A civil protection agency flies multirotor drones for search and flood survey. It is tendering for the brushless motors that drive their propellers, one motor to each arm. Crews fly in rain, dust and frost, and a motor that fails can bring down an aircraft over people. Reliability and low mass therefore come before price: this is a premium product, though cost is still scored.

Each motor turns a 15 x 5 inch propeller directly, and half of them run the other way round. The supply is a six-cell pack, 22.2 to 25.2 V, through the aircraft's three-phase sensorless controller. Most of a flight is spent hovering, with spells at full throttle in the propeller's wash and short bursts in gusts. Field workshops must be able to take the rotor off with hand tools to clean out grit.

The arms and propellers are in service already and will not change.

| Need | Target or limit |
|---|---|
| Yearly volume | 3,000 |
| Speed | 420 rpm/V; 9,320 rpm unloaded at 22.2 V |
| Thrust | 1.25 kg working, 37 N full |
| Full throttle | 0.66 N m at 738 W input |
| Burst torque | 1.2 N m at no more than 54 A |
| Mass with leads | 172 g at most |
| Size without leads | 55 mm across, 45 mm long overall |
| Motor body temperature | -20 to 100 °C |
| Protection, mounted | IP45 |
| Arm | Four M3 on a 25 mm circle, screws entering 3 to 6 mm; central clearance hole 12 mm wide, 4 mm deep |
| Propeller | Four M3 on a 12 mm circle, centre bore 4 mm |
| Leads | Reach solder pads 130 mm from the motor's rim |

# The design

**What the propeller asks for**

Full thrust is 37 N along the axis with 0.66 N m of torque. Hovering takes a third of the thrust, so about 0.22 N m. A full pack gives 420 x 25.2 = 10,600 rpm unloaded. The hard pair is 1.2 N m in bursts and 172 g, so every choice is weighed in grams.

**Magnets outside the coils**

With the coils outside, the slots, yoke and housing take about 13 mm a side. At the 55 mm limit that leaves an air gap 29 mm across. Torque goes with diameter squared times length, so such a motor needs a core about 24 mm long and comes to some 51 mm overall, over the 45 mm limit.

With the magnets outside, a core 40.9 mm across and 11.8 mm long is enough. At 0.66 N m the pull is 32 N over 1,520 mm² of gap, or 21 kPa.

Using the full 55 mm would shorten the core to 8.4 mm. Base and cap, which weigh about 34 g together, would then cover a third more area. I stay at 47.4 mm.

**Poles, iron and turns**

Twelve teeth face 14 magnets. Each magnet is 6.4 mm wide, 12 mm long and 1.3 mm thick. Its flux returns through the steel ring, half each way: at about 1 T, 6.4 x 12 / 2 over 1.6 x 14.7 mm of wall gives 1.6 T. Ten poles would need a wall of 2.2 mm and add about 10 g.

Behind each magnet's middle, where its flux parts, little runs along the wall. A plain ring would carry 5.5 g of idle steel there, so 14 flutes outside, 6.4 mm wide and 0.8 mm deep, halve the wall. Halfway to the magnet's edge the flux needs 0.8 mm of steel and has 1.0 mm. The bonded magnets stiffen the thin places.

The field alternates at 9,320 / 60 x 7 = 1,090 Hz, which calls for thin sheet. I use 59 sheets of 0.2 mm electrical steel, bought for this motor. The thinnest strip in our stock, 0.35 mm, would have three times the eddy loss: about 6 W at full throttle instead of 2 W.

Each tooth is 3.4 mm wide. At 1.455 T, four coils of 14 turns give 7 x 56 x 0.97 x 1.455 T x 3.4 x 11.8 mm² = 0.022 N m/A, or about 430 rpm/V. Thirteen turns would give 463 and fifteen 401.

The phases are joined in delta. Star would reach the same speed with 8 turns of 1.05 mm wire, which is stiffer to lay round a narrow tooth than the 0.8 mm wire used here.

**Keeping a 0.3 mm gap open**

The core, both bearings and the arm all locate on one turned aluminium base. Its column, 17.97 mm across, centres the core and is the datum for both bearing seats. I estimate that fits, run-out and bearing play can use 0.21 mm of the gap at their limits. The film on the pole faces takes another 0.02 mm.

Gusts bend the shaft too. At worst I take all 37 N at a blade's tip, 190 mm out, or 7,000 N mm. With the shaft's stiffness of 12.6e6 N mm², the bell tilts by 7,000 x (17.5 / 3 + 3.5) / 12.6e6 = 0.0052. The magnets' lower ends, 11.5 mm below the point about which it tilts, then move 0.06 mm. That makes 0.29 mm in all, so a gap of 0.25 mm could rub. The 0.05 mm more costs about 3% of the flux.

The bearings are a 696 below and a 686 above, 17.5 mm apart between centres. Neither is pressed in, because aluminium shrinks more than steel. From 20 to -20 °C the upper seat closes by 13 x 11e-6 x 40 = 0.006 mm, which a press fit would take out of the bearing's play. The lower outer ring is bonded against a rib and locates the rotor. The upper one slides on a wave washer that preloads both: 39 N/mm x 0.38 mm = 15 N.

**Holding the bell on**

The propeller's pull goes from the cap into a flange near the top of the 6 mm shaft, then down the shaft to an M3 end screw and collar. From there it passes through the lower bearing and the rib into the base.

At 0.6 N m the screw gives 0.6 / (0.2 x 0.003) = 1 kN. It clamps collar, circlip, both inner rings, a spacer, a shim and the cap's hub against the flange. The spacer keeps this force off the balls. If the screw is lost, the circlip still holds the bell.

Torque goes from the magnets, through the ring and 14 short fingers on the cap, to the propeller screws. The ring is bonded to the cap, since a press fit round an aluminium spigot would slacken by about 0.02 mm in frost.

**Air through, probes out, water through**

A sealed case would trap the heat. At 32.6 A the 0.06 ohm between two leads makes 32.6² x 0.06 = 64 W cold. I estimate 92 W in all when hot, with the winding near 110 °C, so air has to pass between the coils.

Air enters at the 0.7 mm gap under the ring. It leaves through the cap, driven by seven vanes that are radial because the motor must run both ways. A screen with 0.8 mm slots lies under them. Its 400 mm² of opening is four times the rim gap, so it does not choke the flow.

Water that gets in runs out at the lead notch. Coils are varnished, magnets plated and joints potted. A skirt on the cap overlaps the column by 0.8 mm to shelter the upper bearing.

**Wires that stay clear of the arm's screws**

Screws may reach 6 mm above the mounting face. Long links and four of the six phase ends run 15.5 to 19.5 mm from the axis, outside the holes. The other two go straight to the middle joint, and nothing lies over a hole below 7 mm.

Three 16 AWG silicone leads meet the phase ends in a pocket of the base. Resin poured to 5.5 mm holds the joints and the first 5 mm of insulation, so a tug on a lead does not reach the coils.

**Making 3,000 a year**

Base and cap are turned and milled from 6061-T6 bar and anodised. Die castings would need tools and still need every fit machined. Sheets run to 177,000 a year, which pays for a progressive die. The ring is turned from S235 tube, fluted with the side of an 18 mm end mill, plated and painted. The shaft is 420 stainless, hardened and ground. Collar and spacer are turned from 303. The screen is cut by laser from 5052 sheet. Bearings, magnets, shim, wave washer, dowel, circlip and screw are bought.

**Assembly and the field workshop**

1. The core is stacked, coated, wound and varnished.
2. The base's slots are filled with resin, and the lower bearing is bonded in.
3. The leads are soldered on. The stator goes down on its dowel with the leads threaded out, and the base is potted.
4. Spacer, wave washer and upper bearing drop into the column.
5. Cap, shaft, screen, ring and magnets make the bell, which is balanced, given its shim and lowered on. While the ring is bonded, a jig holds a flute behind each magnet's seat: between two magnets the thin wall would choke the flux.
6. Circlip, collar and screw close the motor.

In the field, the motor comes off its arm first, since the end screw faces the arm. A 2 mm key and circlip pliers then free the bell, because the journals are a hand fit. The upper bearing then slides out. The lower bearing and the leads are bonded in and do not come out with hand tools.

For refitting, the workshop's kit needs a guide pin, 5.9 mm across and 25 mm long, which screws into the shaft's end and isn't in the model yet. It enters the lower bearing before the magnets reach the core, so their pull can't tip the bell. It is unscrewed before the circlip goes on.

**Check against the brief**

| Target | Verdict |
|---|---|
| 3,000 a year | Met by the processes chosen; not costed |
| 420 rpm/V, 9,320 rpm | Missed slightly: about 430 warm (9,550 rpm) and 417 cold (9,260 rpm), both estimates; I put these figures to the buyer |
| 1.25 kg and 37 N | Joints hold 37 N with a 1 kN clamp; thrust to be tested |
| 0.66 N m at 738 W | Estimated at 32.6 A, which is 738 W at 22.6 V; to be tested |
| 1.2 N m at 54 A | Missed: about 1.10 cold and 1.05 warm, after idle current and saturation; 420 rpm/V allows only 1.23 even without losses. The controller's full 60 A would give 1.05 x 60 / 54 = 1.17 warm, before more saturation takes its share, so I ask the buyer whether 1.05 N m at 54 A will do |
| 172 g | Missed: the parts add up to about 181 g |
| 55 x 45 mm | Met: 47.4 x 38.7 mm, not counting the leads' sleeve |
| -20 to 100 °C | Not shown in frost: the tightest upper seat has 0.006 mm of play and loses 0.006 mm, so its lower limit must rise, or be proved at -20 °C; heating to be tested |
| IP45 | Openings are 0.8 mm or less; water jet to be tested |
| Both directions | Met: the vanes are radial, and swapping two leads reverses the motor; the right-hand end screw relies on thread lock |
| Arm | Met: four M3 on 25 mm, with 7 mm free for 6 mm of screw; collar stands 3.2 of 4 mm proud, clip lugs sweep 11.1 of 12 mm |
| Propeller | Met: 3.99 mm pilot, four M3 on 12 mm |
| Leads, 130 mm | Met: 150 mm |
| Rotor off by hand | Met, once the motor is off its arm; for refitting, the kit's pin, still to be drawn, must guide the bell against the magnets' pull |

Mass is the main weakness. Core, copper and ring make 103 g of it, and thinning any of them further costs torque or heat. The motor is 9 g too heavy, so base and cap must lose 9 of their 34 g, and whether their stiffness allows it has to be worked out. The second is the air gap, which leaves only 0.01 mm spare when all limits and the worst bending meet. What the cap, the ring and the bearings give under load is not in that sum, and a rub could stop the motor in flight: the gap has to be tested at full speed with a side load. The model below doesn't have the lighter base and cap yet, and can't be released until the 9 g are out, the upper seat's limit is settled, the guide pin is drawn, the gap has passed its test and the buyer has answered.

design.py (build123d, millimetres) builds the pieces and their assembly, and ends with product, the parts list, where each made piece names the folder of its shop programs. Its other words: bodies: what moves as one, the first standing still; joins: how the copies of a body hold; joints: a tree, each at 0 in the pose drawn; flexible: thin and springy; cables: drawn only; order: each copy with the way it comes from, and how far; show: about six seconds of the product at work; stands: false if it is held, hung or bolted down; mounted: what a wall, door or bench holds; part_of: the larger machine; in_place: wound, tied or threaded where it sits; carries: the load of its use; yearly: how many are made in a year; spec: the ratings, loads, sizes and flows of such a product; drives: what moves each axis; tools: tool points with their payload; tolerances: datums, sizes and fits that matter, by piece. Part 1 of 2:

FILE: design.py
"""Brushless outrunner drone motor 4112, 420 rpm/V, 12 slots and 14 poles.

In the motor's own frame z is the axis, z = 0 the mounting face, and +x points to the lead notch.
"""

import math

from build123d import *


# Envelope
MOTOR_D = 47.4
MOTOR_LENGTH = 38.7  # from the collar to the pilot's tip
FLAT_D = 31.5  # mounting face and propeller seat; a shallow cone runs from each to its rim
RIM_HEIGHT = 5.4
RIM_GROOVES = (1.4, 3.4)  # from the cone's edge to the middle of each groove
RIM_GROOVE_W = 0.8
RIM_GROOVE_DEPTH = 0.4
RIM_GAP = 0.7  # between the base and the turning ring; the cooling air enters here
EDGE = 0.2  # broken edges
LEAD_IN = 0.3
M3 = 3.0
M3_PITCH = 0.5
M3_MOUTH = 3.4  # countersink on the tapped holes

# Bearings: 696ZZ at the mounting face, 686ZZ at the top of the column, both with 5 to 10 microns of radial play (MC3)
SHAFT_D = 6.0
BEARING_W = 5.0
LOWER_BEARING_D, LOWER_INNER_D = 15.0, 8.9
UPPER_BEARING_D, UPPER_INNER_D = 13.0, 8.2
BEARING_LAND = 0.8  # face of the outer ring
SHIELD_RECESS = 0.25
SHIELD_RIM = 0.7  # rolled rim of the shield
SHIELD_GAP = 0.2
LOWER_BEARING_Z = 0.5
LOWER_SEAT_D = LOWER_BEARING_D + 0.02  # the 696 locates the rotor, and is bonded in with retaining compound
UPPER_SEAT_D = UPPER_BEARING_D + 0.01  # G6: the 686 slides in it, in frost too
WAVE_D, WAVE_BORE, WAVE_T, WAVES = 12.6, 10.0, 0.2, 3  # wave washer under the 686's outer ring
WAVE_HEIGHT = 0.8  # 1.18 when free; at 39 N/mm it preloads both bearings with 15 N

# Base
BASE_CONE = 2.6
BASE_TOP = BASE_CONE + RIM_HEIGHT
BASE_WALL = 1.3
BASE_FLOOR = 4.0  # the airframe's screws enter 3 to 6; nothing lies over their holes below 7
TROUGH_D, TROUGH_W, TROUGH_Z = 35.8, 4.2, 2.3  # lightens the floor and keys the resin
POCKET_X, POCKET_LENGTH = 11.5, 7.0  # sinks the solder joints to the trough's floor, in line with the notch
MOUNT_CIRCLE, MOUNT_HOLES, MOUNT_ANGLE = 25.0, 4, 45  # airframe pattern: 4 x M3 on 25
SLOT_CIRCLE, SLOT_W, SLOT_SPAN, SLOTS = 24.4, 5.6, 33, 4
SLOT_DEPTH = BASE_FLOOR + 0.3  # the cutter breaks through the floor
NOTCH_X, NOTCH_W, NOTCH_Z = 18.2, 12.0, 6.2
NOTCH_CORNER, NOTCH_FLOOR_R, NOTCH_EDGE = 2.2, 1.0, 0.3
FILL_RECESS = 0.2  # of the resin in the slots
FILL_T = TROUGH_Z - FILL_RECESS  # closes the floor for the second pour
STATOR_BORE = 18.0
COLUMN_D = STATOR_BORE - 0.03  # leaves the bond line, and centres the core within 0.05
COLUMN_TOP = 23.0
SHOULDER_D = 20.4  # the core stands on it
RIB_BORE = 12.0  # the rib between the bearings touches the 696's outer ring only
RIB_Z = LOWER_BEARING_Z + BEARING_W
UPPER_BEARING_Z = COLUMN_TOP - BEARING_W
RIB_TOP = UPPER_BEARING_Z - WAVE_HEIGHT
LIP_BORE, LIP_T = 8.5, 1.2  # seats the wave washer, and keeps the spacer in line until the shaft is in
KEY_D, KEY_LENGTH, KEY_SEAT_D, KEY_Z = 2.0, 8.0, 2.1, 13.2  # dowel ISO 2338, half in the column and half in the core

# Rotor ring and magnets
RING_Z = BASE_TOP + RIM_GAP
RING_LENGTH = 14.7
RING_BORE = 44.2  # a wall of 1.6 carries the warm magnets' flux at 1.6 T, below the steel's knee
FLUTE_DEPTH, FLUTE_R = 0.8, 9.0  # flutes outside, 6.4 wide, behind each magnet's middle, where little flux runs along the wall
POLES = 14
MAGNET_W, MAGNET_LENGTH = 6.4, 12.0
MAGNET_BOND = 0.05
AIR_GAP = 0.3

# Rotor cap
CAP_Z = RING_Z + RING_LENGTH
CAP_RIM_TOP = CAP_Z + RIM_HEIGHT
CAP_TOP = 31.6  # propeller seat
SPIGOT_D, SPIGOT_LENGTH = RING_BORE - 0.05, 1.8  # bonded into the ring; the play takes the coats and the cap's growth when hot
SPIGOT_Z = CAP_Z - SPIGOT_LENGTH
CAP_BORE = 42.2  # just clear of the fan's edge
FINGER_LENGTH = 3.0  # fingers on the spigot space the magnets and take their torque
FINGER_Z = SPIGOT_Z - FINGER_LENGTH
MAGNET_SEAT_W = MAGNET_W + 0.2
MAGNET_Z = SPIGOT_Z - MAGNET_LENGTH
SHIM_D, SHIM_BORE, SHIM_T = 8.0, 6.05, 0.5  # keeps the hub off the 686's outer ring
HUB_D, HUB_Z = 20.8, COLUMN_TOP + SHIM_T
SKIRT_BORE, SKIRT_Z = 18.8, 22.2  # overlaps the column and keeps water from the upper bearing
VANES, VANE_T, VANE_Z = 7, 2.0, 26.5  # radial, so that the fan works in both senses
FAN_D, FAN_INNER_D, FAN_ROOF_Z, FAN_CORNER = 42.0, 21.2, 30.2, 2.2
VENT_INNER_D = 30.0
SCREEN_D, SCREEN_BORE, SCREEN_T = CAP_BORE - 0.3, HUB_D + 0.3, 0.5  # bonded under the vanes
SCREEN_SLOT_W, SCREEN_SLOT_R, SCREEN_PITCH, SCREEN_ROWS = 0.8, 11.8, 1.6, 6  # stop the 1 mm probe of IP4X; 400 mm2 are open, four times the rim gap
PROP_CIRCLE, PROP_HOLES = 12.0, 4  # propeller pattern: 4 x M3 on 12
PROP_THREAD, PROP_DRILL = 5.2, 6.2  # depths
TAP_DRILL = M3 - M3_PITCH
DRILL_POINT = 118
PUTTY_W, PUTTY_T, PUTTY_SPAN, PUTTY_Z = 2.5, 0.8, 14, VANE_Z + 0.3

# Stator
STATOR_D = 40.9
TEETH, FIRST_TOOTH = 12, 15
SHEET_T, SHEETS = 0.2, 59
STACK = SHEETS * SHEET_T
STACK_Z = MAGNET_Z + (MAGNET_LENGTH - STACK) / 2
YOKE_R = 11.2
TOOTH_W = 3.4
SHOE_R, SHOE_W = 19.3, 8.2
SLOT_CORNER = 0.4
SLOT_END_R = STATOR_D / 2 + 0.3  # the slot runs out past the pole faces
COAT_T, COAT_INNER_D = 0.2, 21.0  # bore and seat stay bare, for the bond
COAT_OUTER_D = STATOR_D + 2 * 0.02  # wiped to a film on the pole faces, which keeps them from rusting

# Coils: 4 x 14 turns a phase in delta give 0.022 N m/A (430 rpm/V with warm magnets) and 60 milliohms between two leads
WIRE_D, WIRE_PITCH = 0.8, 0.85
TURNS = (9, 5)  # first and second layer
ENAMEL = (WIRE_PITCH - WIRE_D) / 2  # with the varnish; the wire is drawn at its copper size
WIRE_SIDE = TOOTH_W / 2 + COAT_T + ENAMEL + WIRE_D / 2  # from the tooth's middle to the first layer
WIRE_END = 2.25  # from the stack's face to the crown of the first layer
OUTER_TURN = SHOE_R - COAT_T - ENAMEL - WIRE_D / 2
TAIL = 0.6  # both ends stand so far out of the stack
# Each phase is one wire, wound on its teeth (counted from 1) in this order, from the finish of one coil to the start of the next
PHASES = {"A": (7, 8, 2, 1), "B": (10, 9, 4, 3), "C": (12, 11, 5, 6)}
REVERSED = (2, 3, 6, 7, 10, 11)  # wound the other way round: A a b B C c a A B b c C

# Under the stator the wires keep off the mounting holes: they run in lanes outside them, and lie fast in the resin
LANE_R, LANE_PITCH = MOUNT_CIRCLE / 2 + M3, 1.0  # two lanes for the phase ends, then three for the long links
LANE_Z, CROSSING_Z = BASE_FLOOR + 0.6, BASE_FLOOR + 1.6  # a wire crosses the other lanes on the upper level
LANE_TURN, LANE_DOWN, LANE_STEP = 8, 20, 20  # degrees: from a coil's slot to its lane, until it lies low there, between points
DROP = 1.1  # a wire hangs straight down so far before it bends
LEG_R, LEG_ANGLE = 14.3, 16  # a coil's start goes out along its slot, so far from the tooth's middle
# A short link passes under one of its two teeth, never one with a hole below it: radius, degrees from the finish, height and heading of its middle
HOP_OWN, HOP_NEXT = (14.3, 15, 6.5, 80), (12.0, 11, 6.5, 120)
HOOK_X, HOOK_R = 10.8, 2.2  # the phase ends turn into the joints

# Shaft and its retainers
# The end screw (0.6 N m, about 1 kN) clamps collar, circlip, both inner rings, spacer, shim and hub against the shaft's flange.
JOURNAL_D = SHAFT_D - 0.01  # 0 to 0.013 of play in the bearings, so that the bell comes off by hand
SPACER_D, SPACER_BORE, SPACER_LENGTH = 7.7, 6.1, UPPER_BEARING_Z - RIB_Z  # between the inner rings, so that the screw doesn't load the balls
CLIP_T, CLIP_GROOVE_D = 0.7, 5.7  # circlip DIN 471, 6 x 0.7; it keeps the bell on if the screw is out
CLIP_Z = LOWER_BEARING_Z - CLIP_T
CLIP_GROOVE_Z, CLIP_GROOVE_W = CLIP_Z - 0.15, 1.3  # 0.5 wider than the standard's: the clamped clip lies free of both flanks at all limits
CLIP_BACK, CLIP_LUG, CLIP_LUG_W, CLIP_GAP, CLIP_HOLE = 1.3, 2.7, 2.4, 1.5, 1.2
CLIP_ANGLE = -27
COLLAR_D, COLLAR_PROUD, COLLAR_ROUND = 10.0, 3.2, 0.4
COLLAR_T = COLLAR_PROUD + CLIP_Z
COLLAR_RECESS, COLLAR_RECESS_D = 1.5, 6.1  # centres it on the shaft
COLLAR_HOLE, COLLAR_SINK = 3.4, 6.0
DRAW = 0.5  # between the shaft's end and the floor of that recess
SHAFT_Z = CLIP_Z - COLLAR_RECESS + DRAW
SHAFT_TOP = MOTOR_LENGTH - COLLAR_PROUD
PILOT_D, PILOT_ROOT = 4.0 - 0.01, 0.5  # 4 g6 for the propeller's bore; its rounded root lies below the seat
SEAT_D = SHAFT_D + 0.03  # pressed into the cap
FLANGE_D, FLANGE_T, FLANGE_BORE = 7.3, 1.0, 7.4  # takes the propeller's pull from the cap
FLANGE_TOP = CAP_TOP - PILOT_ROOT
FLANGE_Z = FLANGE_TOP - FLANGE_T
RELIEF_D, RELIEF_W = 5.7, 0.8  # run-out for the grinding wheel
SEAT_Z = HUB_Z + 0.5  # the press seat begins here
SHAFT_THREAD, SHAFT_DRILL = 5.5, 7.0  # depths
SCREW_LENGTH, SCREW_HEAD_D, SCREW_KEY, SCREW_SOCKET = 6.0, 5.7, 2.0, 1.7  # DIN 7991 M3 x 6

# Leads
LEAD_D, LEAD_LENGTH, LEAD_CORE_D, LEAD_TINNED = 3.0, 150.0, 1.5, 5.0  # 16 AWG
LEAD_Z = (TROUGH_Z + NOTCH_Z) / 2
JOINT_X, JOINT_LENGTH, JOINT_D, JOINT_PITCH = 14.0, 3.5, 2.3, 3.6  # solder joints, 6 inside the rim
JOINT_SLEEVE_BORE, JOINT_SLEEVE_WALL = JOINT_D + 0.04, 0.25  # leaves the adhesive lining
WIRE_LAP, LEAD_LAP = 1.0, 2.0  # of each joint's sleeve, over the enamel and over the lead's insulation
MOUTH_X = JOINT_X + JOINT_LENGTH + LEAD_LAP  # the exit sleeve begins here, square in the notch, with its mouth in the resin
SLEEVE_X, SLEEVE_LENGTH, SLEEVE_DROOP = 17.8, 14.4, 9  # its drooping part, from where that leaves the notch's middle
SLEEVE_FLARE = 7.0  # up to here it narrows from the joints' pitch to the leads'
SLEEVE_H, SLEEVE_WALL = NOTCH_Z - TROUGH_Z, 0.4
# The base is potted level, lying on a silicone fixture whose pins keep the mounting holes open and whose plug shuts the notch
ANCHOR_TOP = NOTCH_Z - 0.7  # rain runs off it through the notch
ANCHOR_WELL_D, ANCHOR_PLUG_Z = 3.4, 3.0  # left by the pins, and by the plug where it cradles the exit sleeve
LEAD_WAYS = {
    -1: [(47.8, 4.3, 13.5, 14), (60, 4.3, 12.1, 3), (85, 5.8, 9, 10), (125, 7.8, 2.5, 4)],
    0: [(47.1, 4.3, 10.5, 14), (60, 4.3, 8.4, 4), (85, 4.3, 5.8, 7), (125, 4.3, 1.9, 2)],
    1: [(46.4, 4.3, 7.5, 14), (60, 4.3, 5.3, 5), (85, 2.4, 2.5, 5), (125, 0.8, 1.6, 0)],
}

ROLL = 9.5
MOTOR = Location((0, 0, MOTOR_D / 2), (-90, 0, ROLL))
EXIT = Location((SLEEVE_X, 0, LEAD_Z), (0, 0, SLEEVE_DROOP))
ON_END = (Align.CENTER, Align.CENTER, Align.MIN)


def turned(point, angle):
    """A point of the plane, turned about the axis."""
    return Vector(*point).rotate(Axis.Z, angle)


def tapped_hole(thread, drill):
    """Half section of a blind M3 hole that goes in along +z: countersink, thread, drilled end and point."""
    sink, point = (M3_MOUTH - M3) / 2, TAP_DRILL / 2 / math.tan(math.radians(DRILL_POINT / 2))
    return [(0, 0), (M3_MOUTH / 2, 0), (M3 / 2, sink), (M3 / 2, thread), (TAP_DRILL / 2, thread), (TAP_DRILL / 2, drill), (0, drill + point)]


def rim_grooves(edge_z, way):
    return [edge_z + way * offset for offset in RIM_GROOVES]


def kidney():
    with BuildSketch() as slot:
        with BuildLine():
            middle = CenterArc((0, 0), SLOT_CIRCLE / 2, -SLOT_SPAN / 2, SLOT_SPAN)
        SlotArc(middle, SLOT_W)
    return slot.sketch


def lead_way(x, length):
    """The outline of the notch, or of the pocket behind it."""
    with BuildSketch() as way:
        with Locations((x, 0)):
            RectangleRounded(length, NOTCH_W, NOTCH_CORNER, align=(Align.MIN, Align.CENTER))
    return way.sketch


def make_base():
    r, wall = MOTOR_D / 2, MOTOR_D / 2 - BASE_WALL
    lower, upper, rib, lip, column = LOWER_SEAT_D / 2, UPPER_SEAT_D / 2, RIB_BORE / 2, LIP_BORE / 2, COLUMN_D / 2
    with BuildPart() as base:
        with BuildSketch(Plane.XZ):
            Polygon((lower + LEAD_IN, 0), (FLAT_D / 2, 0), (r, BASE_CONE), (r, BASE_TOP - EDGE), (r - EDGE, BASE_TOP), (wall, BASE_TOP),
                    (wall, BASE_FLOOR), (SHOULDER_D / 2, BASE_FLOOR), (SHOULDER_D / 2, STACK_Z), (column, STACK_Z),
                    (column, COLUMN_TOP - LEAD_IN), (column - LEAD_IN, COLUMN_TOP), (upper + LEAD_IN, COLUMN_TOP), (upper, COLUMN_TOP - LEAD_IN),
                    (upper, RIB_TOP), (lip, RIB_TOP), (lip, RIB_TOP - LIP_T), (rib, RIB_TOP - LIP_T), (rib, RIB_Z), (lower, RIB_Z),
                    (lower, LEAD_IN), align=None)
            with Locations(*[(r, z) for z in rim_grooves(BASE_CONE, 1)]):
                Rectangle(2 * RIM_GROOVE_DEPTH, RIM_GROOVE_W, mode=Mode.SUBTRACT)
            with Locations((TROUGH_D / 2, BASE_FLOOR)):
                Rectangle(TROUGH_W, 2 * (BASE_FLOOR - TROUGH_Z), mode=Mode.SUBTRACT)
        revolve(axis=Axis.Z)
        with BuildSketch():
            with PolarLocations(0, SLOTS):
                add(kidney())
        extrude(amount=SLOT_DEPTH, mode=Mode.SUBTRACT)
        chamfer(base.edges(Select.LAST).group_by(Axis.Z)[0], EDGE)
        with BuildSketch(Plane.XY.offset(TROUGH_Z)):
            add(lead_way(POCKET_X, POCKET_LENGTH))
        extrude(amount=BASE_FLOOR - TROUGH_Z, mode=Mode.SUBTRACT)
        with PolarLocations(MOUNT_CIRCLE / 2, MOUNT_HOLES, MOUNT_ANGLE):
            Cylinder(M3 / 2, BASE_FLOOR, align=ON_END, mode=Mode.SUBTRACT)
            Cone(M3_MOUTH / 2, M3 / 2, (M3_MOUTH - M3) / 2, align=ON_END, mode=Mode.SUBTRACT)
        with BuildPart(mode=Mode.SUBTRACT) as notch:
            extrude(lead_way(NOTCH_X, r), NOTCH_Z)
            fillet(notch.edges().group_by(Axis.Z)[-1], NOTCH_FLOOR_R)
        cone = base.faces().filter_by(GeomType.CONE).sort_by(SortBy.AREA)[-1]
        chamfer([edge for edge in cone.edges() if NOTCH_X - EDGE < math.hypot(edge.center().X, edge.center().Y) < r - EDGE], NOTCH_EDGE)
        with BuildSketch(Plane.XY.offset(KEY_Z)):
            with PolarLocations(STATOR_BORE / 2, 1, FIRST_TOOTH):
                Circle(KEY_SEAT_D / 2)
        extrude(amount=COLUMN_TOP - KEY_Z, mode=Mode.SUBTRACT)
    return base.part


def make_slot_filling():
    with BuildPart() as filling:
        extrude(kidney(), FILL_T, dir=(0, 0, 1))
    return filling.part


def make_stator_key():
    with BuildPart() as key:
        Cylinder(KEY_D / 2, KEY_LENGTH, align=ON_END)
        chamfer(key.edges().filter_by(GeomType.CIRCLE), KEY_D / 10)
    return key.part


def slot_corners():
    """One winding slot about +x, between two teeth and open between their shoes."""
    half = 180 / TEETH
    root = (YOKE_R - TOOTH_W / 2 * math.sin(math.radians(half))) / math.cos(math.radians(half))
    flank = [(root, TOOTH_W / 2), (SHOE_R, TOOTH_W / 2), (SHOE_R, SHOE_W / 2), (SLOT_END_R, SHOE_W / 2)]
    side = [turned(corner, -half) for corner in flank]
    return [(p.X, p.Y) for p in side] + [(p.X, -p.Y) for p in reversed(side)]


def winding_slot(coat=0.0):
    with BuildSketch() as slot:
        Polygon(*slot_corners(), align=None)
        fillet(slot.vertices().sort_by(Axis.X)[:-2], SLOT_CORNER)
        if coat:
            offset(amount=-coat)
    return slot.sketch


def core_outline():
    with BuildSketch() as core:
        Circle(STATOR_D / 2)
        Circle(STATOR_BORE / 2, mode=Mode.SUBTRACT)
        with Locations((STATOR_BORE / 2, 0)):
            Circle(KEY_SEAT_D / 2, mode=Mode.SUBTRACT)
        with PolarLocations(0, TEETH, 180 / TEETH):
            add(winding_slot(), mode=Mode.SUBTRACT)
    return core.sketch


def make_lamination():
    with BuildPart() as sheet:
        extrude(core_outline(), SHEET_T)
    return sheet.part


def make_core_insulation():
    with BuildPart() as coat:
        with BuildSketch(Plane.XY.offset(-COAT_T)):
            Circle(COAT_OUTER_D / 2)
            Circle(COAT_INNER_D / 2, mode=Mode.SUBTRACT)
            with PolarLocations(0, TEETH, 180 / TEETH):
                add(winding_slot(COAT_T), mode=Mode.SUBTRACT)
        extrude(amount=STACK + 2 * COAT_T)
        extrude(core_outline(), STACK, mode=Mode.SUBTRACT)
    return coat.part


def coil_wire():
    """The wire round the tooth on +x: up one flank and down the other, out to the shoe in the first layer and back in the second."""
    first, second = TURNS
    passes = [(OUTER_TURN - (first - 1 - k // 2) * WIRE_PITCH, 0) for k in range(2 * first)] + [(OUTER_TURN - (k + 1) // 2 * WIRE_PITCH, 1) for k in range(2 * second)]
    places = [Vector(radius, (WIRE_SIDE + layer * WIRE_PITCH) * (1 if k % 2 else -1)) for k, (radius, layer) in enumerate(passes)]
    with BuildLine() as wire:
        start = places[0] - Vector(0, 0, TAIL)
        for k, (here, there) in enumerate(zip(places, places[1:])):
            way, beyond = -1 if k % 2 else 1, WIRE_END + passes[k + 1][1] * WIRE_PITCH - (there - here).length / 2
            level = Vector(0, 0, STACK / 2 + way * (STACK / 2 + beyond))
            Line(start, here + level)
            start = there + level
            TangentArc(here + level, start, tangent=(0, 0, way))
        Line(start, places[-1] - Vector(0, 0, TAIL))
    return wire.wire()


def make_coil():
    wire = coil_wire()
    with BuildPart() as coil:
        with BuildSketch(Plane(wire @ 0)):
            Circle(WIRE_D / 2)
        sweep(path=wire)
    return coil.part


def make_reverse_coil():
    with BuildPart() as coil:
        mirror(make_coil(), about=Plane.XZ)
    return coil.part


def outer_ring(outside, inner):
    """Outer ring of a ZZ ball bearing; balls, cage and both shields are drawn as one with it"""
    r, bore = outside / 2, inner / 2 + SHIELD_GAP
    with BuildPart() as ring:
        with BuildSketch(Plane.XZ) as section:
            with Locations((bore, 0)):
                Rectangle(r - bore, BEARING_W, align=(Align.MIN, Align.MIN))
            chamfer(section.vertices().group_by(Axis.X)[-1], EDGE)
            with Locations((bore, 0), (bore, BEARING_W)):
                Rectangle(r - bore - BEARING_LAND, 2 * SHIELD_RECESS, align=(Align.MIN, Align.CENTER), mode=Mode.SUBTRACT)
            with Locations((r - BEARING_LAND - SHIELD_RIM, 0), (r - BEARING_LAND - SHIELD_RIM, BEARING_W)):
                Rectangle(SHIELD_GAP, 4 * SHIELD_RECESS, mode=Mode.SUBTRACT)
        revolve(axis=Axis.Z)
    return ring.part


def plain_ring(outside, bore, height):
    with BuildPart() as ring:
        with BuildSketch():
            Circle(outside / 2)
            Circle(bore / 2, mode=Mode.SUBTRACT)
        extrude(amount=height)
    return ring.part


def make_lower_bearing_outer_ring():
    return outer_ring(LOWER_BEARING_D, LOWER_INNER_D)


def make_lower_bearing_inner_ring():
    return plain_ring(LOWER_INNER_D, SHAFT_D, BEARING_W)


def make_upper_bearing_outer_ring():
    return outer_ring(UPPER_BEARING_D, UPPER_INNER_D)


def make_upper_bearing_inner_ring():
    return plain_ring(UPPER_INNER_D, SHAFT_D, BEARING_W)


def make_shim():
    return plain_ring(SHIM_D, SHIM_BORE, SHIM_T)


def wave(d):
    """The underside of the wave washer, along its edge of diameter d."""
    rise = (WAVE_HEIGHT - WAVE_T) / 2
    return Edge.make_spline([turned((d / 2, 0, rise + rise * math.cos(math.radians(WAVES * angle))), angle) for angle in range(0, 360, 10)], periodic=True)


def make_wave_washer():
    with BuildPart() as washer:
        extrude(Face.make_surface_from_curves(wave(WAVE_BORE), wave(WAVE_D)), WAVE_T, dir=(0, 0, 1))
    return washer.part


def make_bearing_spacer():
    with BuildPart() as spacer:
        with BuildSketch(Plane.XZ) as section:
            with Locations((SPACER_BORE / 2, 0)):
                Rectangle((SPACER_D - SPACER_BORE) / 2, SPACER_LENGTH, align=(Align.MIN, Align.MIN))
            chamfer(section.vertices().group_by(Axis.X)[0], EDGE)
        revolve(axis=Axis.Z)
    return spacer.part


def fan_passage(inner_d):
    """The room between two vanes, about +x, from inner_d out to the fan's edge."""
    with BuildSketch() as passage:
        Circle(FAN_D / 2)
        Circle(inner_d / 2, mode=Mode.SUBTRACT)
        with PolarLocations(0, VANES, 180 / VANES):
            Rectangle(FAN_D, VANE_T, align=(Align.MIN, Align.CENTER), mode=Mode.SUBTRACT)
        add(passage.faces().sort_by(Axis.X)[-1], mode=Mode.REPLACE)
        fillet([corner for corner in passage.vertices() if abs(corner.Y) > VANE_T], FAN_CORNER)
    return passage.sketch


def make_rotor_cap():
    r, bore, spigot = MOTOR_D / 2, SHAFT_D / 2, SPIGOT_D / 2
    with BuildPart() as cap:
        with BuildSketch(Plane.XZ):
            Polygon((bore, HUB_Z), (SKIRT_BORE / 2, HUB_Z), (SKIRT_BORE / 2, SKIRT_Z), (HUB_D / 2, SKIRT_Z), (HUB_D / 2, VANE_Z),
                    (CAP_BORE / 2, VANE_Z), (CAP_BORE / 2, FINGER_Z), (spigot - LEAD_IN, FINGER_Z), (spigot, FINGER_Z + LEAD_IN),
                    (spigot, CAP_Z), (r, CAP_Z), (r, CAP_RIM_TOP), (FLAT_D / 2, CAP_TOP),
                    (FLANGE_BORE / 2, CAP_TOP), (FLANGE_BORE / 2, FLANGE_Z), (bore + LEAD_IN, FLANGE_Z), (bore, FLANGE_Z - LEAD_IN), align=None)
            with Locations(*[(r, z) for z in rim_grooves(CAP_RIM_TOP, -1)]):
                Rectangle(2 * RIM_GROOVE_DEPTH, RIM_GROOVE_W, mode=Mode.SUBTRACT)
        revolve(axis=Axis.Z)
        with BuildSketch(Plane.XY.offset(FINGER_Z)):
            with PolarLocations(CAP_BORE / 2, POLES):
                Rectangle(2 * (r - CAP_BORE / 2), MAGNET_SEAT_W)
        extrude(amount=FINGER_LENGTH, mode=Mode.SUBTRACT)
        for inner_d, bottom, top in ((FAN_INNER_D, VANE_Z, FAN_ROOF_Z), (VENT_INNER_D, FAN_ROOF_Z, CAP_TOP)):
            with BuildSketch(Plane.XY.offset(bottom)):
                with PolarLocations(0, VANES):
                    add(fan_passage(inner_d))
            extrude(amount=top - bottom, mode=Mode.SUBTRACT)
        with BuildPart(mode=Mode.PRIVATE) as hole:
            with BuildSketch(Plane.XZ):
                Polygon(*[(x, CAP_TOP - z) for x, z in tapped_hole(PROP_THREAD, PROP_DRILL)], align=None)
            revolve(axis=Axis.Z)
        with PolarLocations(PROP_CIRCLE / 2, PROP_HOLES):
            add(hole.part, mode=Mode.SUBTRACT)
    return cap.part


def screen_slots():
    """The slots under one fan passage: the radius of each, and the angle from its middle to the centre of either end."""
    radii = [SCREEN_SLOT_R + row * SCREEN_PITCH for row in range(SCREEN_ROWS)]
    return [(radius, 180 / VANES - math.degrees(math.asin((VANE_T + SCREEN_SLOT_W) / 2 / radius))) for radius in radii]


def make_vent_screen():
    with BuildSketch() as slots:
        for radius, angle in screen_slots():
            with BuildLine():
                middle = CenterArc((0, 0), radius, -angle, 2 * angle)
            SlotArc(middle, SCREEN_SLOT_W)
    with BuildPart() as screen:
        with BuildSketch():
            Circle(SCREEN_D / 2)
            Circle(SCREEN_BORE / 2, mode=Mode.SUBTRACT)
            with PolarLocations(0, VANES):
                add(slots.sketch, mode=Mode.SUBTRACT)
        extrude(amount=SCREEN_T)
    return screen.part


def make_rotor_ring():
    with BuildPart() as ring:
        with BuildSketch(Plane.XZ) as section:
            with Locations((RING_BORE / 2, 0)):
                Rectangle((MOTOR_D - RING_BORE) / 2, RING_LENGTH, align=(Align.MIN, Align.MIN))
            open_end, cap_end = section.vertices().group_by(Axis.Y)
            chamfer([open_end.sort_by(Axis.X)[-1], cap_end.sort_by(Axis.X)[0]], LEAD_IN)
        revolve(axis=Axis.Z)
        with PolarLocations(MOTOR_D / 2 - FLUTE_DEPTH + FLUTE_R, POLES):
            Cylinder(FLUTE_R, RING_LENGTH, align=ON_END, mode=Mode.SUBTRACT)
    return ring.part


def make_magnet():
    with BuildPart() as magnet:
        with BuildSketch():
            Circle(RING_BORE / 2 - MAGNET_BOND)
            Circle(STATOR_D / 2 + AIR_GAP, mode=Mode.SUBTRACT)
            Rectangle(MOTOR_D, MAGNET_W, align=(Align.MIN, Align.CENTER), mode=Mode.INTERSECT)
        extrude(amount=MAGNET_LENGTH)
    return magnet.part


def make_balancing_putty():
    with BuildPart() as putty:
        with BuildSketch(Plane.XZ):
            with Locations((FAN_D / 2, 0)):
                RectangleRounded(PUTTY_T, PUTTY_W, PUTTY_T / 4, align=(Align.MAX, Align.MIN))
        revolve(axis=Axis.Z, revolution_arc=PUTTY_SPAN)
    return putty.part


def make_shaft():
    r, seat, pilot, flange = JOURNAL_D / 2, SEAT_D / 2, PILOT_D / 2, FLANGE_D / 2
    with BuildPart() as shaft:
        with BuildSketch(Plane.XZ) as section:
            Polygon((0, SHAFT_Z), (r - LEAD_IN, SHAFT_Z), (r, SHAFT_Z + LEAD_IN), (r, SEAT_Z), (seat, SEAT_Z), (seat, FLANGE_Z), (flange, FLANGE_Z),
                    (flange, FLANGE_TOP), (pilot, FLANGE_TOP), (pilot, SHAFT_TOP - LEAD_IN), (pilot - LEAD_IN, SHAFT_TOP), (0, SHAFT_TOP), align=None)
            fillet(section.vertices().sort_by_distance((pilot, FLANGE_TOP))[0], PILOT_ROOT)
            with Locations((CLIP_GROOVE_D / 2, CLIP_GROOVE_Z)):
                Rectangle(r, CLIP_GROOVE_W, align=(Align.MIN, Align.MIN), mode=Mode.SUBTRACT)
            with Locations((RELIEF_D / 2, FLANGE_Z)):
                Rectangle(r, RELIEF_W, align=(Align.MIN, Align.MAX), mode=Mode.SUBTRACT)
            Polygon(*[(x, SHAFT_Z + z) for x, z in tapped_hole(SHAFT_THREAD, SHAFT_DRILL)], align=None, mode=Mode.SUBTRACT)
        revolve(axis=Axis.Z)
    return shaft.part


def make_circlip():
    inner, across = CLIP_GROOVE_D / 2, (CLIP_GAP + CLIP_LUG_W) / 2
    down = math.sqrt((inner + CLIP_LUG - CLIP_HOLE) ** 2 - across**2)
    with BuildPart() as clip:
        with BuildSketch() as flat:
            with Locations((0, 0.2 * CLIP_BACK)):
                Circle(inner + 0.8 * CLIP_BACK)  # off centre: the ring thins towards its lugs
            with Locations((-across, -0.6 * inner), (across, -0.6 * inner)):
                Rectangle(CLIP_LUG_W, inner + CLIP_LUG, align=(Align.CENTER, Align.MAX))
            Circle(inner + CLIP_LUG, mode=Mode.INTERSECT)
            Circle(inner, mode=Mode.SUBTRACT)
            Rectangle(CLIP_GAP, inner + 2 * CLIP_LUG, align=(Align.CENTER, Align.MAX), mode=Mode.SUBTRACT)
            fillet(flat.vertices(), 0.15 * CLIP_BACK)
            with Locations((-across, -down), (across, -down)):
                Circle(CLIP_HOLE / 2, mode=Mode.SUBTRACT)
        extrude(amount=CLIP_T)
    return clip.part


def make_collar():
    hole, recess, floor = COLLAR_HOLE / 2, COLLAR_RECESS_D / 2, COLLAR_T - COLLAR_RECESS
    with BuildPart() as collar:
        with BuildSketch(Plane.XZ) as section:
            Polygon((COLLAR_SINK / 2, 0), (COLLAR_D / 2, 0), (COLLAR_D / 2, COLLAR_T), (recess, COLLAR_T), (recess, floor), (hole, floor),
                    (hole, COLLAR_SINK / 2 - hole), align=None)
            fillet(section.vertices().group_by(Axis.X)[-1].sort_by(Axis.Y)[0], COLLAR_ROUND)
        revolve(axis=Axis.Z)
    return collar.part


def make_end_screw():
    r, head, rim = M3 / 2, SCREW_HEAD_D / 2, (COLLAR_SINK - SCREW_HEAD_D) / 2
    with BuildPart() as screw:
        with BuildSketch(Plane.XZ):
            Polygon((0, 0), (0, -SCREW_LENGTH), (r - LEAD_IN, -SCREW_LENGTH), (r, LEAD_IN - SCREW_LENGTH), (r, r - head - rim), (head, -rim), (head, 0), align=None)
        revolve(axis=Axis.Z)
        with BuildSketch():
            RegularPolygon(SCREW_KEY / 2, 6, major_radius=False)
        extrude(amount=-SCREW_SOCKET, mode=Mode.SUBTRACT)
    return screw.part


def sleeve_body(wall=0.0):
    """The exit sleeve as a solid, or the room inside its wall."""
    r = SLEEVE_H / 2 - wall
    stations = [(Pos(MOUTH_X, 0), JOINT_PITCH), (EXIT * Pos(SLEEVE_FLARE, 0), LEAD_D), (EXIT * Pos(SLEEVE_LENGTH, 0), LEAD_D)]
    left, right = ([(place * Pos(0, side * (pitch + r))).position for place, pitch in stations] for side in (1, -1))
    with BuildPart() as body:
        with BuildSketch(Plane.XY.offset(LEAD_Z - r)):
            Polygon(*[(corner.X, corner.Y) for corner in right + left[::-1]], align=None)
        extrude(amount=2 * r)
        fillet([edge for edge in body.edges() if abs((edge % 0).X) > 0.5], r - 0.05)
    return body.part


def make_exit_sleeve():
    outside, inside = sleeve_body(), sleeve_body(SLEEVE_WALL)
    with BuildPart() as sleeve:
        add(outside)
        add(inside, mode=Mode.SUBTRACT)
    return sleeve.part


def make_solder_joint():
    with BuildPart() as joint:
        Cylinder(JOINT_D / 2, JOINT_LENGTH, align=ON_END)
    return joint.part


def joint_sleeve_outside():
    """Half section of a joint's sleeve, along its outside: over the phase ends and the solder, then up onto the lead's insulation."""
    narrow, wide = JOINT_SLEEVE_BORE / 2 + JOINT_SLEEVE_WALL, LEAD_D / 2 + JOINT_SLEEVE_WALL
    return [(narrow, -WIRE_LAP), (narrow, JOINT_LENGTH - 3 * JOINT_SLEEVE_WALL), (wide, JOINT_LENGTH - JOINT_SLEEVE_WALL), (wide, JOINT_LENGTH + LEAD_LAP)]


def make_joint_sleeve():
    bore, insulation = JOINT_SLEEVE_BORE / 2, LEAD_D / 2
    with BuildPart() as sleeve:
        with BuildSketch(Plane.XZ):
            Polygon(*joint_sleeve_outside(), (insulation, JOINT_LENGTH + LEAD_LAP), (insulation, JOINT_LENGTH), (bore, JOINT_LENGTH - 2 * JOINT_SLEEVE_WALL),
                    (bore, -WIRE_LAP), align=None)
        revolve(axis=Axis.Z)
    return sleeve.part


def make_lead_anchor():
    """The resin as it stands in the base: it holds the links, the phase ends, the joints and the first 5 of the insulated leads."""
    inner, wall, sleeve = SHOULDER_D / 2, MOTOR_D / 2 - BASE_WALL, sleeve_body()
    with BuildPart() as joint:
        with BuildSketch(Plane.XZ):
            Polygon(*joint_sleeve_outside(), (0, JOINT_LENGTH + LEAD_LAP), (0, 0), (JOINT_SLEEVE_BORE / 2, 0), (JOINT_SLEEVE_BORE / 2, -WIRE_LAP), align=None)
        revolve(axis=Axis.Z)
    with BuildPart() as anchor:
        with BuildSketch(Plane.XY.offset(BASE_FLOOR)):
            Circle(wall)
            Circle(inner, mode=Mode.SUBTRACT)
            with PolarLocations(MOUNT_CIRCLE / 2, MOUNT_HOLES, MOUNT_ANGLE):
                Circle(ANCHOR_WELL_D / 2, mode=Mode.SUBTRACT)
        extrude(amount=ANCHOR_TOP - BASE_FLOOR)
        with BuildSketch(Plane.XY.offset(TROUGH_Z)):
            Circle((TROUGH_D + TROUGH_W) / 2)
            Circle((TROUGH_D - TROUGH_W) / 2, mode=Mode.SUBTRACT)
            add(lead_way(POCKET_X, POCKET_LENGTH))
            add(lead_way(NOTCH_X, wall))
            Circle(wall, mode=Mode.INTERSECT)
        extrude(amount=BASE_FLOOR - TROUGH_Z)
        with BuildSketch(Plane.XY.offset(TROUGH_Z)):
            with PolarLocations(0, SLOTS):
                add(kidney())
        extrude(amount=SLOT_DEPTH - TROUGH_Z)
        with Locations((MOUTH_X - EDGE, 0, 0)):
            Box(wall, NOTCH_W, ANCHOR_PLUG_Z, align=(Align.MIN, Align.CENTER, Align.MIN), mode=Mode.SUBTRACT)
        add(sleeve, mode=Mode.SUBTRACT)
        with Locations(*JOINT_PLACES):
            add(joint.part, mode=Mode.SUBTRACT)
    return anchor.part


def on_axis(z, angle=0):
    return MOTOR * Location((0, 0, z), (0, 0, angle))

TOOTH_ANGLES = {k + 1: FIRST_TOOTH + k * 360 / TEETH for k in range(TEETH)}
POLE_ANGLES = [k * 360 / POLES for k in range(POLES)]
JOINT_PLACES = [Location((JOINT_X, k * JOINT_PITCH, LEAD_Z), (0, 90, 0)) for k in (-1, 0, 1)]

if __name__ == "__main__":
    filling, lamination, coil, reverse_coil, magnet = make_slot_filling(), make_lamination(), make_coil(), make_reverse_coil(), make_magnet()
    solder_joint, joint_sleeve = make_solder_joint(), make_joint_sleeve()
    assembly = Compound(children=[
        MOTOR * make_base(),  # Base-1
        *[on_axis(FILL_RECESS, k * 360 / SLOTS) * filling for k in range(SLOTS)],  # Slot filling
        on_axis(LOWER_BEARING_Z) * make_lower_bearing_outer_ring(),  # Lower bearing outer ring-1
        on_axis(LOWER_BEARING_Z) * make_lower_bearing_inner_ring(),  # Lower bearing inner ring-1
        on_axis(RIB_Z) * make_bearing_spacer(),  # Bearing spacer-1
        on_axis(RIB_TOP) * make_wave_washer(),  # Wave spring washer-1
        on_axis(UPPER_BEARING_Z) * make_upper_bearing_outer_ring(),  # Upper bearing outer ring-1
        on_axis(UPPER_BEARING_Z) * make_upper_bearing_inner_ring(),  # Upper bearing inner ring-1
        on_axis(KEY_Z, FIRST_TOOTH) * Pos(STATOR_BORE / 2, 0) * make_stator_key(),  # Stator key-1
        *[on_axis(STACK_Z + k * SHEET_T, FIRST_TOOTH) * lamination for k in range(SHEETS)],  # Stator lamination
        on_axis(STACK_Z, FIRST_TOOTH) * make_core_insulation(),  # Stator insulation-1
        *[on_axis(STACK_Z, angle) * coil for tooth, angle in TOOTH_ANGLES.items() if tooth not in REVERSED],  # Stator coil
        *[on_axis(STACK_Z, TOOTH_ANGLES[tooth]) * reverse_coil for tooth in REVERSED],  # Reverse stator coil
        *[MOTOR * place * solder_joint for place in JOINT_PLACES],  # Solder joint
        *[MOTOR * place * joint_sleeve for place in JOINT_PLACES],  # Joint sleeve
        MOTOR * make_exit_sleeve(),  # Exit sleeve-1
        MOTOR * make_lead_anchor(),  # Lead anchor-1
        MOTOR * make_rotor_cap(),  # Rotor cap-1
        on_axis(VANE_Z - SCREEN_T) * make_vent_screen(),  # Vent screen-1
        on_axis(RING_Z) * make_rotor_ring(),  # Rotor ring-1
        *[on_axis(MAGNET_Z, angle) * magnet for angle in POLE_ANGLES[0::2]],  # North magnet
        *[on_axis(MAGNET_Z, angle) * magnet for angle in POLE_ANGLES[1::2]],  # South magnet
        on_axis(PUTTY_Z, -PUTTY_SPAN / 2) * make_balancing_putty(),  # Balancing putty-1
        MOTOR * make_shaft(),  # Shaft-1
        on_axis(COLUMN_TOP) * make_shim(),  # Shim-1
        on_axis(CLIP_Z, CLIP_ANGLE) * make_circlip(),  # Circlip-1
        on_axis(-COLLAR_PROUD) * make_collar(),  # Collar-1
        on_axis(-COLLAR_PROUD) * Rot(180, 0, 0) * make_end_screw(),  # End screw, thread lock-1
    ])


def copies(piece, count):
    return [f"{piece}-{k + 1}" for k in range(count)]


def world(point):
    return [round(v, 3) for v in (MOTOR * Pos(point)).position]


def world_way(way):
    return [round(v, 3) for v in (Rot(*MOTOR.orientation) * Pos(Vector(way).normalized())).position]


def cable(points):
    """A cable's way from points and directions in the motor's frame."""
    return [["stator", world(point), world_way(way)] for point, way in points]


START, FINISH = (coil_wire() @ end + Vector(0, 0, STACK_Z) for end in (0, 1))  # in the first layer, and in the second
ALONG_X, LEAD_WAY = Vector(1, 0, 0), turned((1, 0), SLEEVE_DROOP)


def backward(points):
    return [(point, -way) for point, way in reversed(points)]


def hand(tooth):
    return -1 if tooth in REVERSED else 1


def coil_end(end, tooth):
    """A coil's start or finish, where the wire hangs down from the stack."""
    return turned((end.X, hand(tooth) * end.Y, end.Z), TOOTH_ANGLES[tooth]), Vector(0, 0, -1)


def bearing_of(point):
    return math.degrees(math.atan2(point.Y, point.X)) % 360


def polar(radius, angle, z, heading):
    """A point over the base's floor; heading 90 runs anticlockwise, -90 clockwise, 0 outward."""
    return turned((radius, 0, z), angle), turned((1, 0), angle + heading)


def hanging(end, tooth):
    """From a coil's end straight down, past its end turns."""
    point, down = coil_end(end, tooth)
    return [(point, down), (point + down * DROP, down)]


def to_lane(end, tooth, lane, way):
    """From a coil out over the inner lanes and onto its own; way 1 runs on anticlockwise."""
    if end is START:
        points = [*hanging(end, tooth), polar(LEG_R, TOOTH_ANGLES[tooth] - hand(tooth) * LEG_ANGLE, CROSSING_Z, 0)]
    else:
        points = hanging(end, tooth) if lane else [coil_end(end, tooth)]
    return points + [polar(LANE_R + lane * LANE_PITCH, bearing_of(points[-1][0]) + way * LANE_TURN, CROSSING_Z, way * 90)]


def on_lane(lane, first, last):
    steps = math.ceil(abs(last - first) / LANE_STEP)
    return [polar(LANE_R + lane * LANE_PITCH, first + (last - first) * k / steps, LANE_Z, math.copysign(90, last - first)) for k in range(steps + 1)]


def short_link(tooth, following):
    """From a coil's finish to the start of its neighbour."""
    finish, way = coil_end(FINISH, tooth), following - tooth
    radius, angle, z, heading = HOP_NEXT if hand(tooth) == way else HOP_OWN
    return [finish, polar(radius, bearing_of(finish[0]) + way * angle, z, way * heading), *backward([coil_end(START, following)])]


def long_link(tooth, following, lane):
    """From a coil's finish clockwise round the column, to the start of a coil opposite."""
    out, back = to_lane(FINISH, tooth, lane, -1), to_lane(START, following, lane, 1)
    return [*out, *on_lane(lane, bearing_of(out[-1][0]) - LANE_DOWN, bearing_of(back[-1][0]) + LANE_DOWN), *backward(back)]


def into_joint(joint, y, z):
    """The last straight of a phase end, so far off the joint's middle."""
    return [(Vector(x, joint * JOINT_PITCH + y, LEAD_Z + z), ALONG_X) for x in (JOINT_X - WIRE_LAP, JOINT_X)]


def near_end(end, tooth):
    """From a coil beside the notch to the middle joint."""
    top = hanging(end, tooth)
    side = math.copysign(1, top[0][0].Y)
    hook = Vector(HOOK_X, side * (HOOK_R + WIRE_PITCH / 2), LEAD_Z + WIRE_PITCH / 2), Vector(0, -side, -0.6)
    return [*top, hook, *into_joint(0, side * WIRE_PITCH / 2, 0)]


def far_end(end, tooth, lane, side):
    """From a coil along its lane, round the mounting hole and into an outer joint; side 1 comes clockwise."""
    out = to_lane(end, tooth, lane, -side)
    first, last = bearing_of(out[-1][0]) - side * LANE_DOWN, side * MOUNT_ANGLE % 360
    way = [*out, *on_lane(lane, first, last)] if side * (first - last) > 0 else [*out[:-1], polar(LANE_R + lane * LANE_PITCH, last, LANE_Z + lane * LANE_PITCH / 2, -side * 90)]
    hook = Vector(HOOK_X + lane * LANE_PITCH, side * (JOINT_PITCH + HOOK_R), LANE_Z), Vector(-0.3, -side, 0)
    return [*way, hook, *into_joint(side, side * (lane - 0.5) * WIRE_PITCH, 0)]


def lead(joint):
    """The insulated lead, and its tinned end."""
    in_base = [(Vector(x, joint * JOINT_PITCH, LEAD_Z), ALONG_X) for x in (JOINT_X + JOINT_LENGTH, MOUTH_X)]
    in_sleeve = [((EXIT * Pos(x, joint * LEAD_D, 0)).position, LEAD_WAY) for x in (SLEEVE_FLARE, SLEEVE_LENGTH)]
    outside = [["stator", [x, y, z], list(ALONG_X.rotate(Axis.Y, dip))] for x, y, z, dip in LEAD_WAYS[joint]]
    end, tip = (["stator", [MOTOR_D / 2 + length, LEAD_WAYS[joint][-1][1], LEAD_D / 2], [1, 0, 0]] for length in (LEAD_LENGTH - LEAD_TINNED, LEAD_LENGTH))
    return [{"d": LEAD_D, "finish": "#dc540f rubber", "through": [*cable(in_base + in_sleeve), *outside, end]}, {"d": LEAD_CORE_D, "finish": "tin", "through": [end, tip]}]


A, B, C = PHASES.values()
WIRES = [
    *[short_link(*teeth[k:k + 2]) for teeth in (A, B, C) for k in (0, 2)],
    long_link(*A[1:3], 2), long_link(*B[1:3], 3), long_link(*C[1:3], 4),
    far_end(FINISH, C[-1], 0, -1), far_end(START, B[0], 1, -1),  # corner U
    near_end(FINISH, A[-1]), near_end(START, C[0]),  # corner V
    far_end(FINISH, B[-1], 0, 1), far_end(START, A[0], 1, 1),  # corner W
]
UP, DOWN = [0, 1, 0], [0, -1, 0]  # along the axis: toward the propeller, toward the airframe
OUTWARD = world_way(ALONG_X)
LAMINATIONS = copies("Stator lamination", SHEETS)
COILS = copies("Stator coil", TEETH - len(REVERSED)) + copies("Reverse stator coil", len(REVERSED))
MAGNETS = copies("North magnet", POLES // 2) + copies("South magnet", POLES // 2)
FILLINGS, JOINTS, JOINT_SLEEVES = copies("Slot filling", SLOTS), copies("Solder joint", 3), copies("Joint sleeve", 3)
SCREW = "End screw, thread lock"


def m3(male, start, end):
    return {"male": male, "d": M3, "pitch": M3_PITCH, "from": list(start), "to": list(end)}


product = {
    "name": "Brushless outrunner drone motor 4112, 420 KV",
    "yearly": 3000,
    "part_of": "multirotor drone",
    "stands": False,
    "mounted": ["Base-1"],
    "pieces": {
        "Base": {"folder": "base", "material": "aluminium 6061-T6", "finish": "silver anodised aluminium",
                 "threads": [m3(False, *(turned((MOUNT_CIRCLE / 2, 0, z), MOUNT_ANGLE + k * 360 / MOUNT_HOLES) for z in (0, BASE_FLOOR))) for k in range(MOUNT_HOLES)]},
        "Stator lamination": {"folder": "lamination", "material": "electrical steel NO20", "finish": "grey steel"},
        "Stator coil": {"folder": "coil", "material": "copper", "finish": "copper", "flexible": True},  # soft enamelled wire, stiff once varnished
        "Reverse stator coil": {"folder": "reverse_coil", "material": "copper", "finish": "copper", "flexible": True},
        "Rotor cap": {"folder": "rotor_cap", "material": "aluminium 6061-T6", "finish": "silver anodised aluminium",
                      "threads": [m3(False, *(turned((PROP_CIRCLE / 2, 0, z), k * 360 / PROP_HOLES) for z in (CAP_TOP, CAP_TOP - PROP_THREAD))) for k in range(PROP_HOLES)]},
        "Vent screen": {"folder": "vent_screen", "material": "aluminium 5052-H32", "finish": "silver anodised aluminium"},
        "Rotor ring": {"folder": "rotor_ring", "material": "mild steel S235", "finish": "black paint"},
        "Shaft": {"folder": "shaft", "material": "stainless steel 420", "finish": "stainless steel",
                  "threads": [m3(False, (0, 0, SHAFT_Z), (0, 0, SHAFT_Z + SHAFT_THREAD))]},
        "Bearing spacer": {"folder": "bearing_spacer", "material": "stainless steel 303", "finish": "stainless steel"},
        "Collar": {"folder": "collar", "material": "stainless steel 303", "finish": "blackened steel"},
        "Lower bearing outer ring": {"bought": "BEARING 696", "finish": "steel", "grams": 2.8},
        "Lower bearing inner ring": {"bought": "BEARING 696", "finish": "steel", "grams": 1.1},
        "Upper bearing outer ring": {"bought": "BEARING 686", "finish": "steel", "grams": 1.9},
        "Upper bearing inner ring": {"bought": "BEARING 686", "finish": "steel", "grams": 0.8},
        "Wave spring washer": {"bought": "wave spring washer for bearing 624, 12.6 x 10 x 0.2, 15 N", "material": "spring steel", "finish": "bright steel", "grams": 0.072, "flexible": True},
        "North magnet": {"bought": "arc magnet N45SH 6.4 x 12 x 1.3, north inside, nickel plated", "material": "neodymium", "finish": "nickel", "grams": 0.77},
        "South magnet": {"bought": "arc magnet N45SH 6.4 x 12 x 1.3, south inside, nickel plated", "material": "neodymium", "finish": "nickel", "grams": 0.77},
        "Stator key": {"bought": "ISO2338 2x8"},
        "Shim": {"bought": "shim ring 6 x 8 x 0.5, hard stainless", "material": "stainless spring steel 301", "finish": "stainless steel", "grams": 0.09},
        "Circlip": {"bought": "shaft circlip DIN 471 6 x 0.7", "material": "spring steel", "finish": "blackened spring steel", "grams": 0.14, "flexible": True},
        SCREW: {"bought": "countersunk socket screw DIN 7991 M3 x 6, black", "material": "steel 10.9", "finish": "blackened steel", "grams": 0.4,
                "threads": [m3(True, (0, 0, -SCREW_SOCKET), (0, 0, -SCREW_LENGTH))]},
        "Stator insulation": {"bought": "epoxy coating resin, 180 C", "material": "epoxy resin", "finish": "#1f4a30 plastic", "grams": 1.3},
        "Slot filling": {"bought": "epoxy potting resin, black", "material": "epoxy resin", "finish": "#2b2b2e plastic", "grams": 0.16},
        "Lead anchor": {"bought": "epoxy potting resin, black", "material": "epoxy resin", "finish": "#2b2b2e plastic", "grams": 3.2},
        "Balancing putty": {"bought": "filled epoxy resin for balancing", "material": "epoxy resin", "finish": "#3a62b0 plastic", "grams": 0.02},
        "Solder joint": {"bought": "solder Sn99.3Cu0.7", "material": "tin", "finish": "tin", "grams": 0.11},
        "Joint sleeve": {"bought": "heat-shrink tube 3.2/1.6, adhesive lined", "material": "polyolefin", "finish": "black rubber", "grams": 0.02},
        "Exit sleeve": {"bought": "heat-shrink tube 9.5/4.8, adhesive lined", "material": "polyolefin", "finish": "black rubber", "grams": 0.18},
    },
    "bodies": {
        "stator": ["Base-1"],
        "rotor": ["Rotor cap-1", "Vent screen-1", "Rotor ring-1", *MAGNETS, "Balancing putty-1", "Shaft-1", "Lower bearing inner ring-1", "Upper bearing inner ring-1",
                  "Bearing spacer-1", "Shim-1", "Circlip-1", "Collar-1", f"{SCREW}-1"],
    },
    "joins": [
        ["Lower bearing outer ring-1", "Base-1", "glue"],  # retaining compound for 175 C
        ["Stator key-1", "Base-1", "glue"],
        *[[below, above, "glue"] for below, above in zip(LAMINATIONS, LAMINATIONS[1:])],  # bonding varnish, baked
        *[[sheet, "Base-1", "glue"] for sheet in LAMINATIONS],
        *[["Stator insulation-1", sheet, "glue"] for sheet in (LAMINATIONS[0], LAMINATIONS[-1])],  # it is fused to every sheet
        *[[coil, "Stator insulation-1", "glue"] for coil in COILS],  # varnished after winding
        *[[filling, "Base-1", "glue"] for filling in FILLINGS],
        *[[joint, sleeve, "glue"] for joint, sleeve in zip(JOINTS, JOINT_SLEEVES)],  # the sleeves are shrunk on, and their lining melts
        *[[sleeve, "Exit sleeve-1", "glue"] for sleeve in JOINT_SLEEVES],
        *[["Lead anchor-1", held, "glue"] for held in ("Base-1", "Exit sleeve-1", *JOINTS, *JOINT_SLEEVES)],
        ["Shaft-1", "Rotor cap-1", "press"],
        ["Vent screen-1", "Rotor cap-1", "glue"],
        ["Rotor ring-1", "Rotor cap-1", "glue"],
        *[[magnet, seat, "glue"] for magnet in MAGNETS for seat in ("Rotor ring-1", "Rotor cap-1")],
        ["Balancing putty-1", "Rotor cap-1", "glue"],
        ["Circlip-1", "Shaft-1", "snap"],
    ],
    "joints": [{"name": "spin", "type": "hinge", "on": "stator", "moves": "rotor", "at": world((0, 0, 0)), "axis": UP}],
    # 9,320 rpm at 22.2 V. Less idle current and saturation, 32.6 A give 0.66 N m and 54 A give 1.10 N m. The first is full throttle in the
    # propeller's wash, where 92 W of loss bring the 220 C winding to about 110 C; the second is a burst from cold (1.05 with warm magnets).
    # Hovering takes 0.22 N m.
    "drives": [{"joint": "spin", "by": ["Stator coil-1", "North magnet-1"], "rated": 0.66, "peak": 1.10, "speed": 9320 * 6, "brake": False}],
    "tools": [{"on": "Rotor cap-1", "at": world((0, 0, CAP_TOP)), "payload_kg": 1.25}],
    "carries": [{"on": ["Rotor cap-1"], "newtons": 37, "way": UP}],  # full thrust with a 15 x 5 inch propeller
    # Supply: one rail, 22.2 to 25.2 V from a six-cell pack, switched into three phases by the aircraft's 60 A sensorless controller: 32.6 A at
    # full throttle, 54 A at most. Leads U, V and W (16 AWG) reach the three corners of the delta. There is no brake, encoder, sensor or board.
    # Corners: U joins the finish of C to the start of B, W the finish of B to the start of A, V the finish of A to the start of C.
    "cables": [*lead(-1), *lead(0), *lead(1), *[{"d": WIRE_D, "finish": "copper", "through": cable(way)} for way in WIRES]],
    "order": [
        {"group": "wound stator", "steps": [
            {"put": LAMINATIONS[:1]},
            *[{"put": [sheet], "from": UP, "travel": 10} for sheet in LAMINATIONS[1:]],
            {"put": ["Stator insulation-1"], "in_place": "poured"},  # powder, fused on the hot stack
            {"put": COILS, "in_place": "wound"}]},  # each phase is one wire, wound straight on its four teeth, and drawn as coils and links
        {"group": "lead exit", "steps": [
            {"put": JOINTS},  # a lead and two phase ends, twisted and soldered, drawn as one slug
            *[{"put": [sleeve], "from": OUTWARD, "travel": 10} for sleeve in JOINT_SLEEVES],
            {"put": ["Exit sleeve-1"], "from": OUTWARD, "travel": 12}]},
        {"group": "bell", "steps": [
            {"put": ["Rotor cap-1"]},
            {"put": ["Shaft-1"], "from": UP, "travel": 40},
            {"put": ["Vent screen-1"], "from": DOWN, "travel": 30},
            {"put": ["Rotor ring-1"], "from": DOWN, "travel": 30},  # a jig holds its flutes in line with the magnets' seats
            {"put": MAGNETS, "from": DOWN, "travel": 30},
            {"put": ["Balancing putty-1"], "in_place": "poured"},  # pressed on where the balancer asks for it
            {"put": ["Shim-1"], "from": DOWN, "travel": 30}]},  # grease holds it on the hub
        {"put": ["Base-1"]},
        {"put": FILLINGS, "in_place": "poured"},
        {"put": ["Lower bearing outer ring-1", "Lower bearing inner ring-1"], "from": DOWN, "travel": 12},
        {"put": ["Stator key-1"], "from": UP, "travel": 16},
        {"put": ["@wound stator"], "from": UP, "travel": 25},
        # The leads are soldered on before the stator goes in, and are threaded out through the notch as it goes down
        {"put": ["@lead exit"], "from": OUTWARD, "travel": 15},
        {"put": ["Lead anchor-1"], "in_place": "poured"},  # by needle, between the stator and the base's rim
        {"put": ["Bearing spacer-1"], "from": UP, "travel": 20},
        {"put": ["Wave spring washer-1"], "from": UP, "travel": 12},
        {"put": ["Upper bearing outer ring-1", "Upper bearing inner ring-1"], "from": UP, "travel": 12},
        {"put": ["@bell"], "from": UP, "travel": 35},
        {"put": ["Circlip-1"], "from": DOWN, "travel": 8},
        {"put": ["Collar-1"], "from": DOWN, "travel": 8},
        {"put": [f"{SCREW}-1"], "from": DOWN, "travel": 12},
    ],
    "show": [
        {"move": {"spin": 360}, "seconds": 1.5},
        {"move": {"spin": 2160}, "seconds": 3, "steady": True},
        {"move": {"spin": 2520}, "seconds": 1.5},
    ],
    # At their limits the fits and positions below, the bearings' play and 0.03 on the magnets take 0.21 of the 0.3 air gap, the film 0.02 and the shaft's bending at most 0.06.
    # Spacer and rib alone set the wave washer's height, to 0.8 +-0.07 (12 to 18 N).
    "tolerances": {
        "Base": {"general": "ISO 2768-mK", "datums": [[0, (RIB_BORE + LOWER_SEAT_D) / 4, RIB_Z], [0, COLUMN_D / 2, STACK_Z + STACK / 2]],
                 "features": [{"at": [0, COLUMN_D / 2, STACK_Z + STACK / 2], "size": "h6", "ra": 0.8},
                              {"at": [0, 0, LOWER_BEARING_Z + BEARING_W / 2], "d": LOWER_SEAT_D, "size": "JS6", "position": 0.02, "ra": 0.8},
                              {"at": [0, 0, UPPER_BEARING_Z + BEARING_W / 2], "d": UPPER_SEAT_D, "size": [-0.004, 0.007], "position": 0.02, "ra": 0.8},
                              {"at": [0, (LIP_BORE + UPPER_SEAT_D) / 4, RIB_TOP], "place": 0.05},
                              {"at": [0, FLAT_D / 2 - LEAD_IN, 0], "place": 0.03},
                              {"at": [0, (COLUMN_D + SHOULDER_D) / 4, STACK_Z], "place": 0.05},
                              {"at": [0, (COLUMN_D + UPPER_SEAT_D) / 4, COLUMN_TOP], "place": 0.05},
                              {"at": [0, (MOTOR_D - BASE_WALL) / 2, BASE_TOP], "place": 0.05},
                              # The resin takes the shape of these four walls
                              {"at": [0, SHOULDER_D / 2, ANCHOR_TOP - EDGE], "size": "h12"},
                              {"at": [0, MOTOR_D / 2 - BASE_WALL, ANCHOR_TOP - EDGE], "size": "H12"},
                              {"at": [0, (TROUGH_D - TROUGH_W) / 2, (TROUGH_Z + BASE_FLOOR) / 2], "size": "h12"},
                              {"at": [0, (TROUGH_D + TROUGH_W) / 2, (TROUGH_Z + BASE_FLOOR) / 2], "size": "H12"}]},
        "Stator lamination": {"general": "ISO 2768-fH", "datums": [[0, (STATOR_BORE / 2 + YOKE_R) / 2, 0], [0, STATOR_BORE / 2, SHEET_T / 2]],
                              "features": [{"at": [0, STATOR_BORE / 2, SHEET_T / 2], "size": [0, 0.055]},
                                           {"at": [0, STATOR_D / 2, SHEET_T / 2], "size": "h10", "position": 0.07}]},
        "Rotor cap": {"general": "ISO 2768-mK", "datums": [[0, SHIM_D / 2, HUB_Z], [0, SHAFT_D / 2, (HUB_Z + FLANGE_Z) / 2]],
                      "features": [{"at": [0, SPIGOT_D / 2, CAP_Z - SPIGOT_LENGTH / 2], "size": "js7", "position": 0.02},
                                   {"at": [0, 0, (HUB_Z + FLANGE_Z) / 2], "d": SHAFT_D, "size": "H6"},
                                   {"at": [0, FLANGE_BORE / 2, FLANGE_TOP - EDGE], "size": "H10"},
                                   {"at": [0, FLANGE_D / 2 - EDGE, FLANGE_Z], "place": 0.03},
                                   {"at": [0, (MOTOR_D + SPIGOT_D) / 4, CAP_Z], "place": 0.05},
                                   {"at": [0, (PROP_CIRCLE + VENT_INNER_D) / 4, CAP_TOP], "place": 0.02}]},
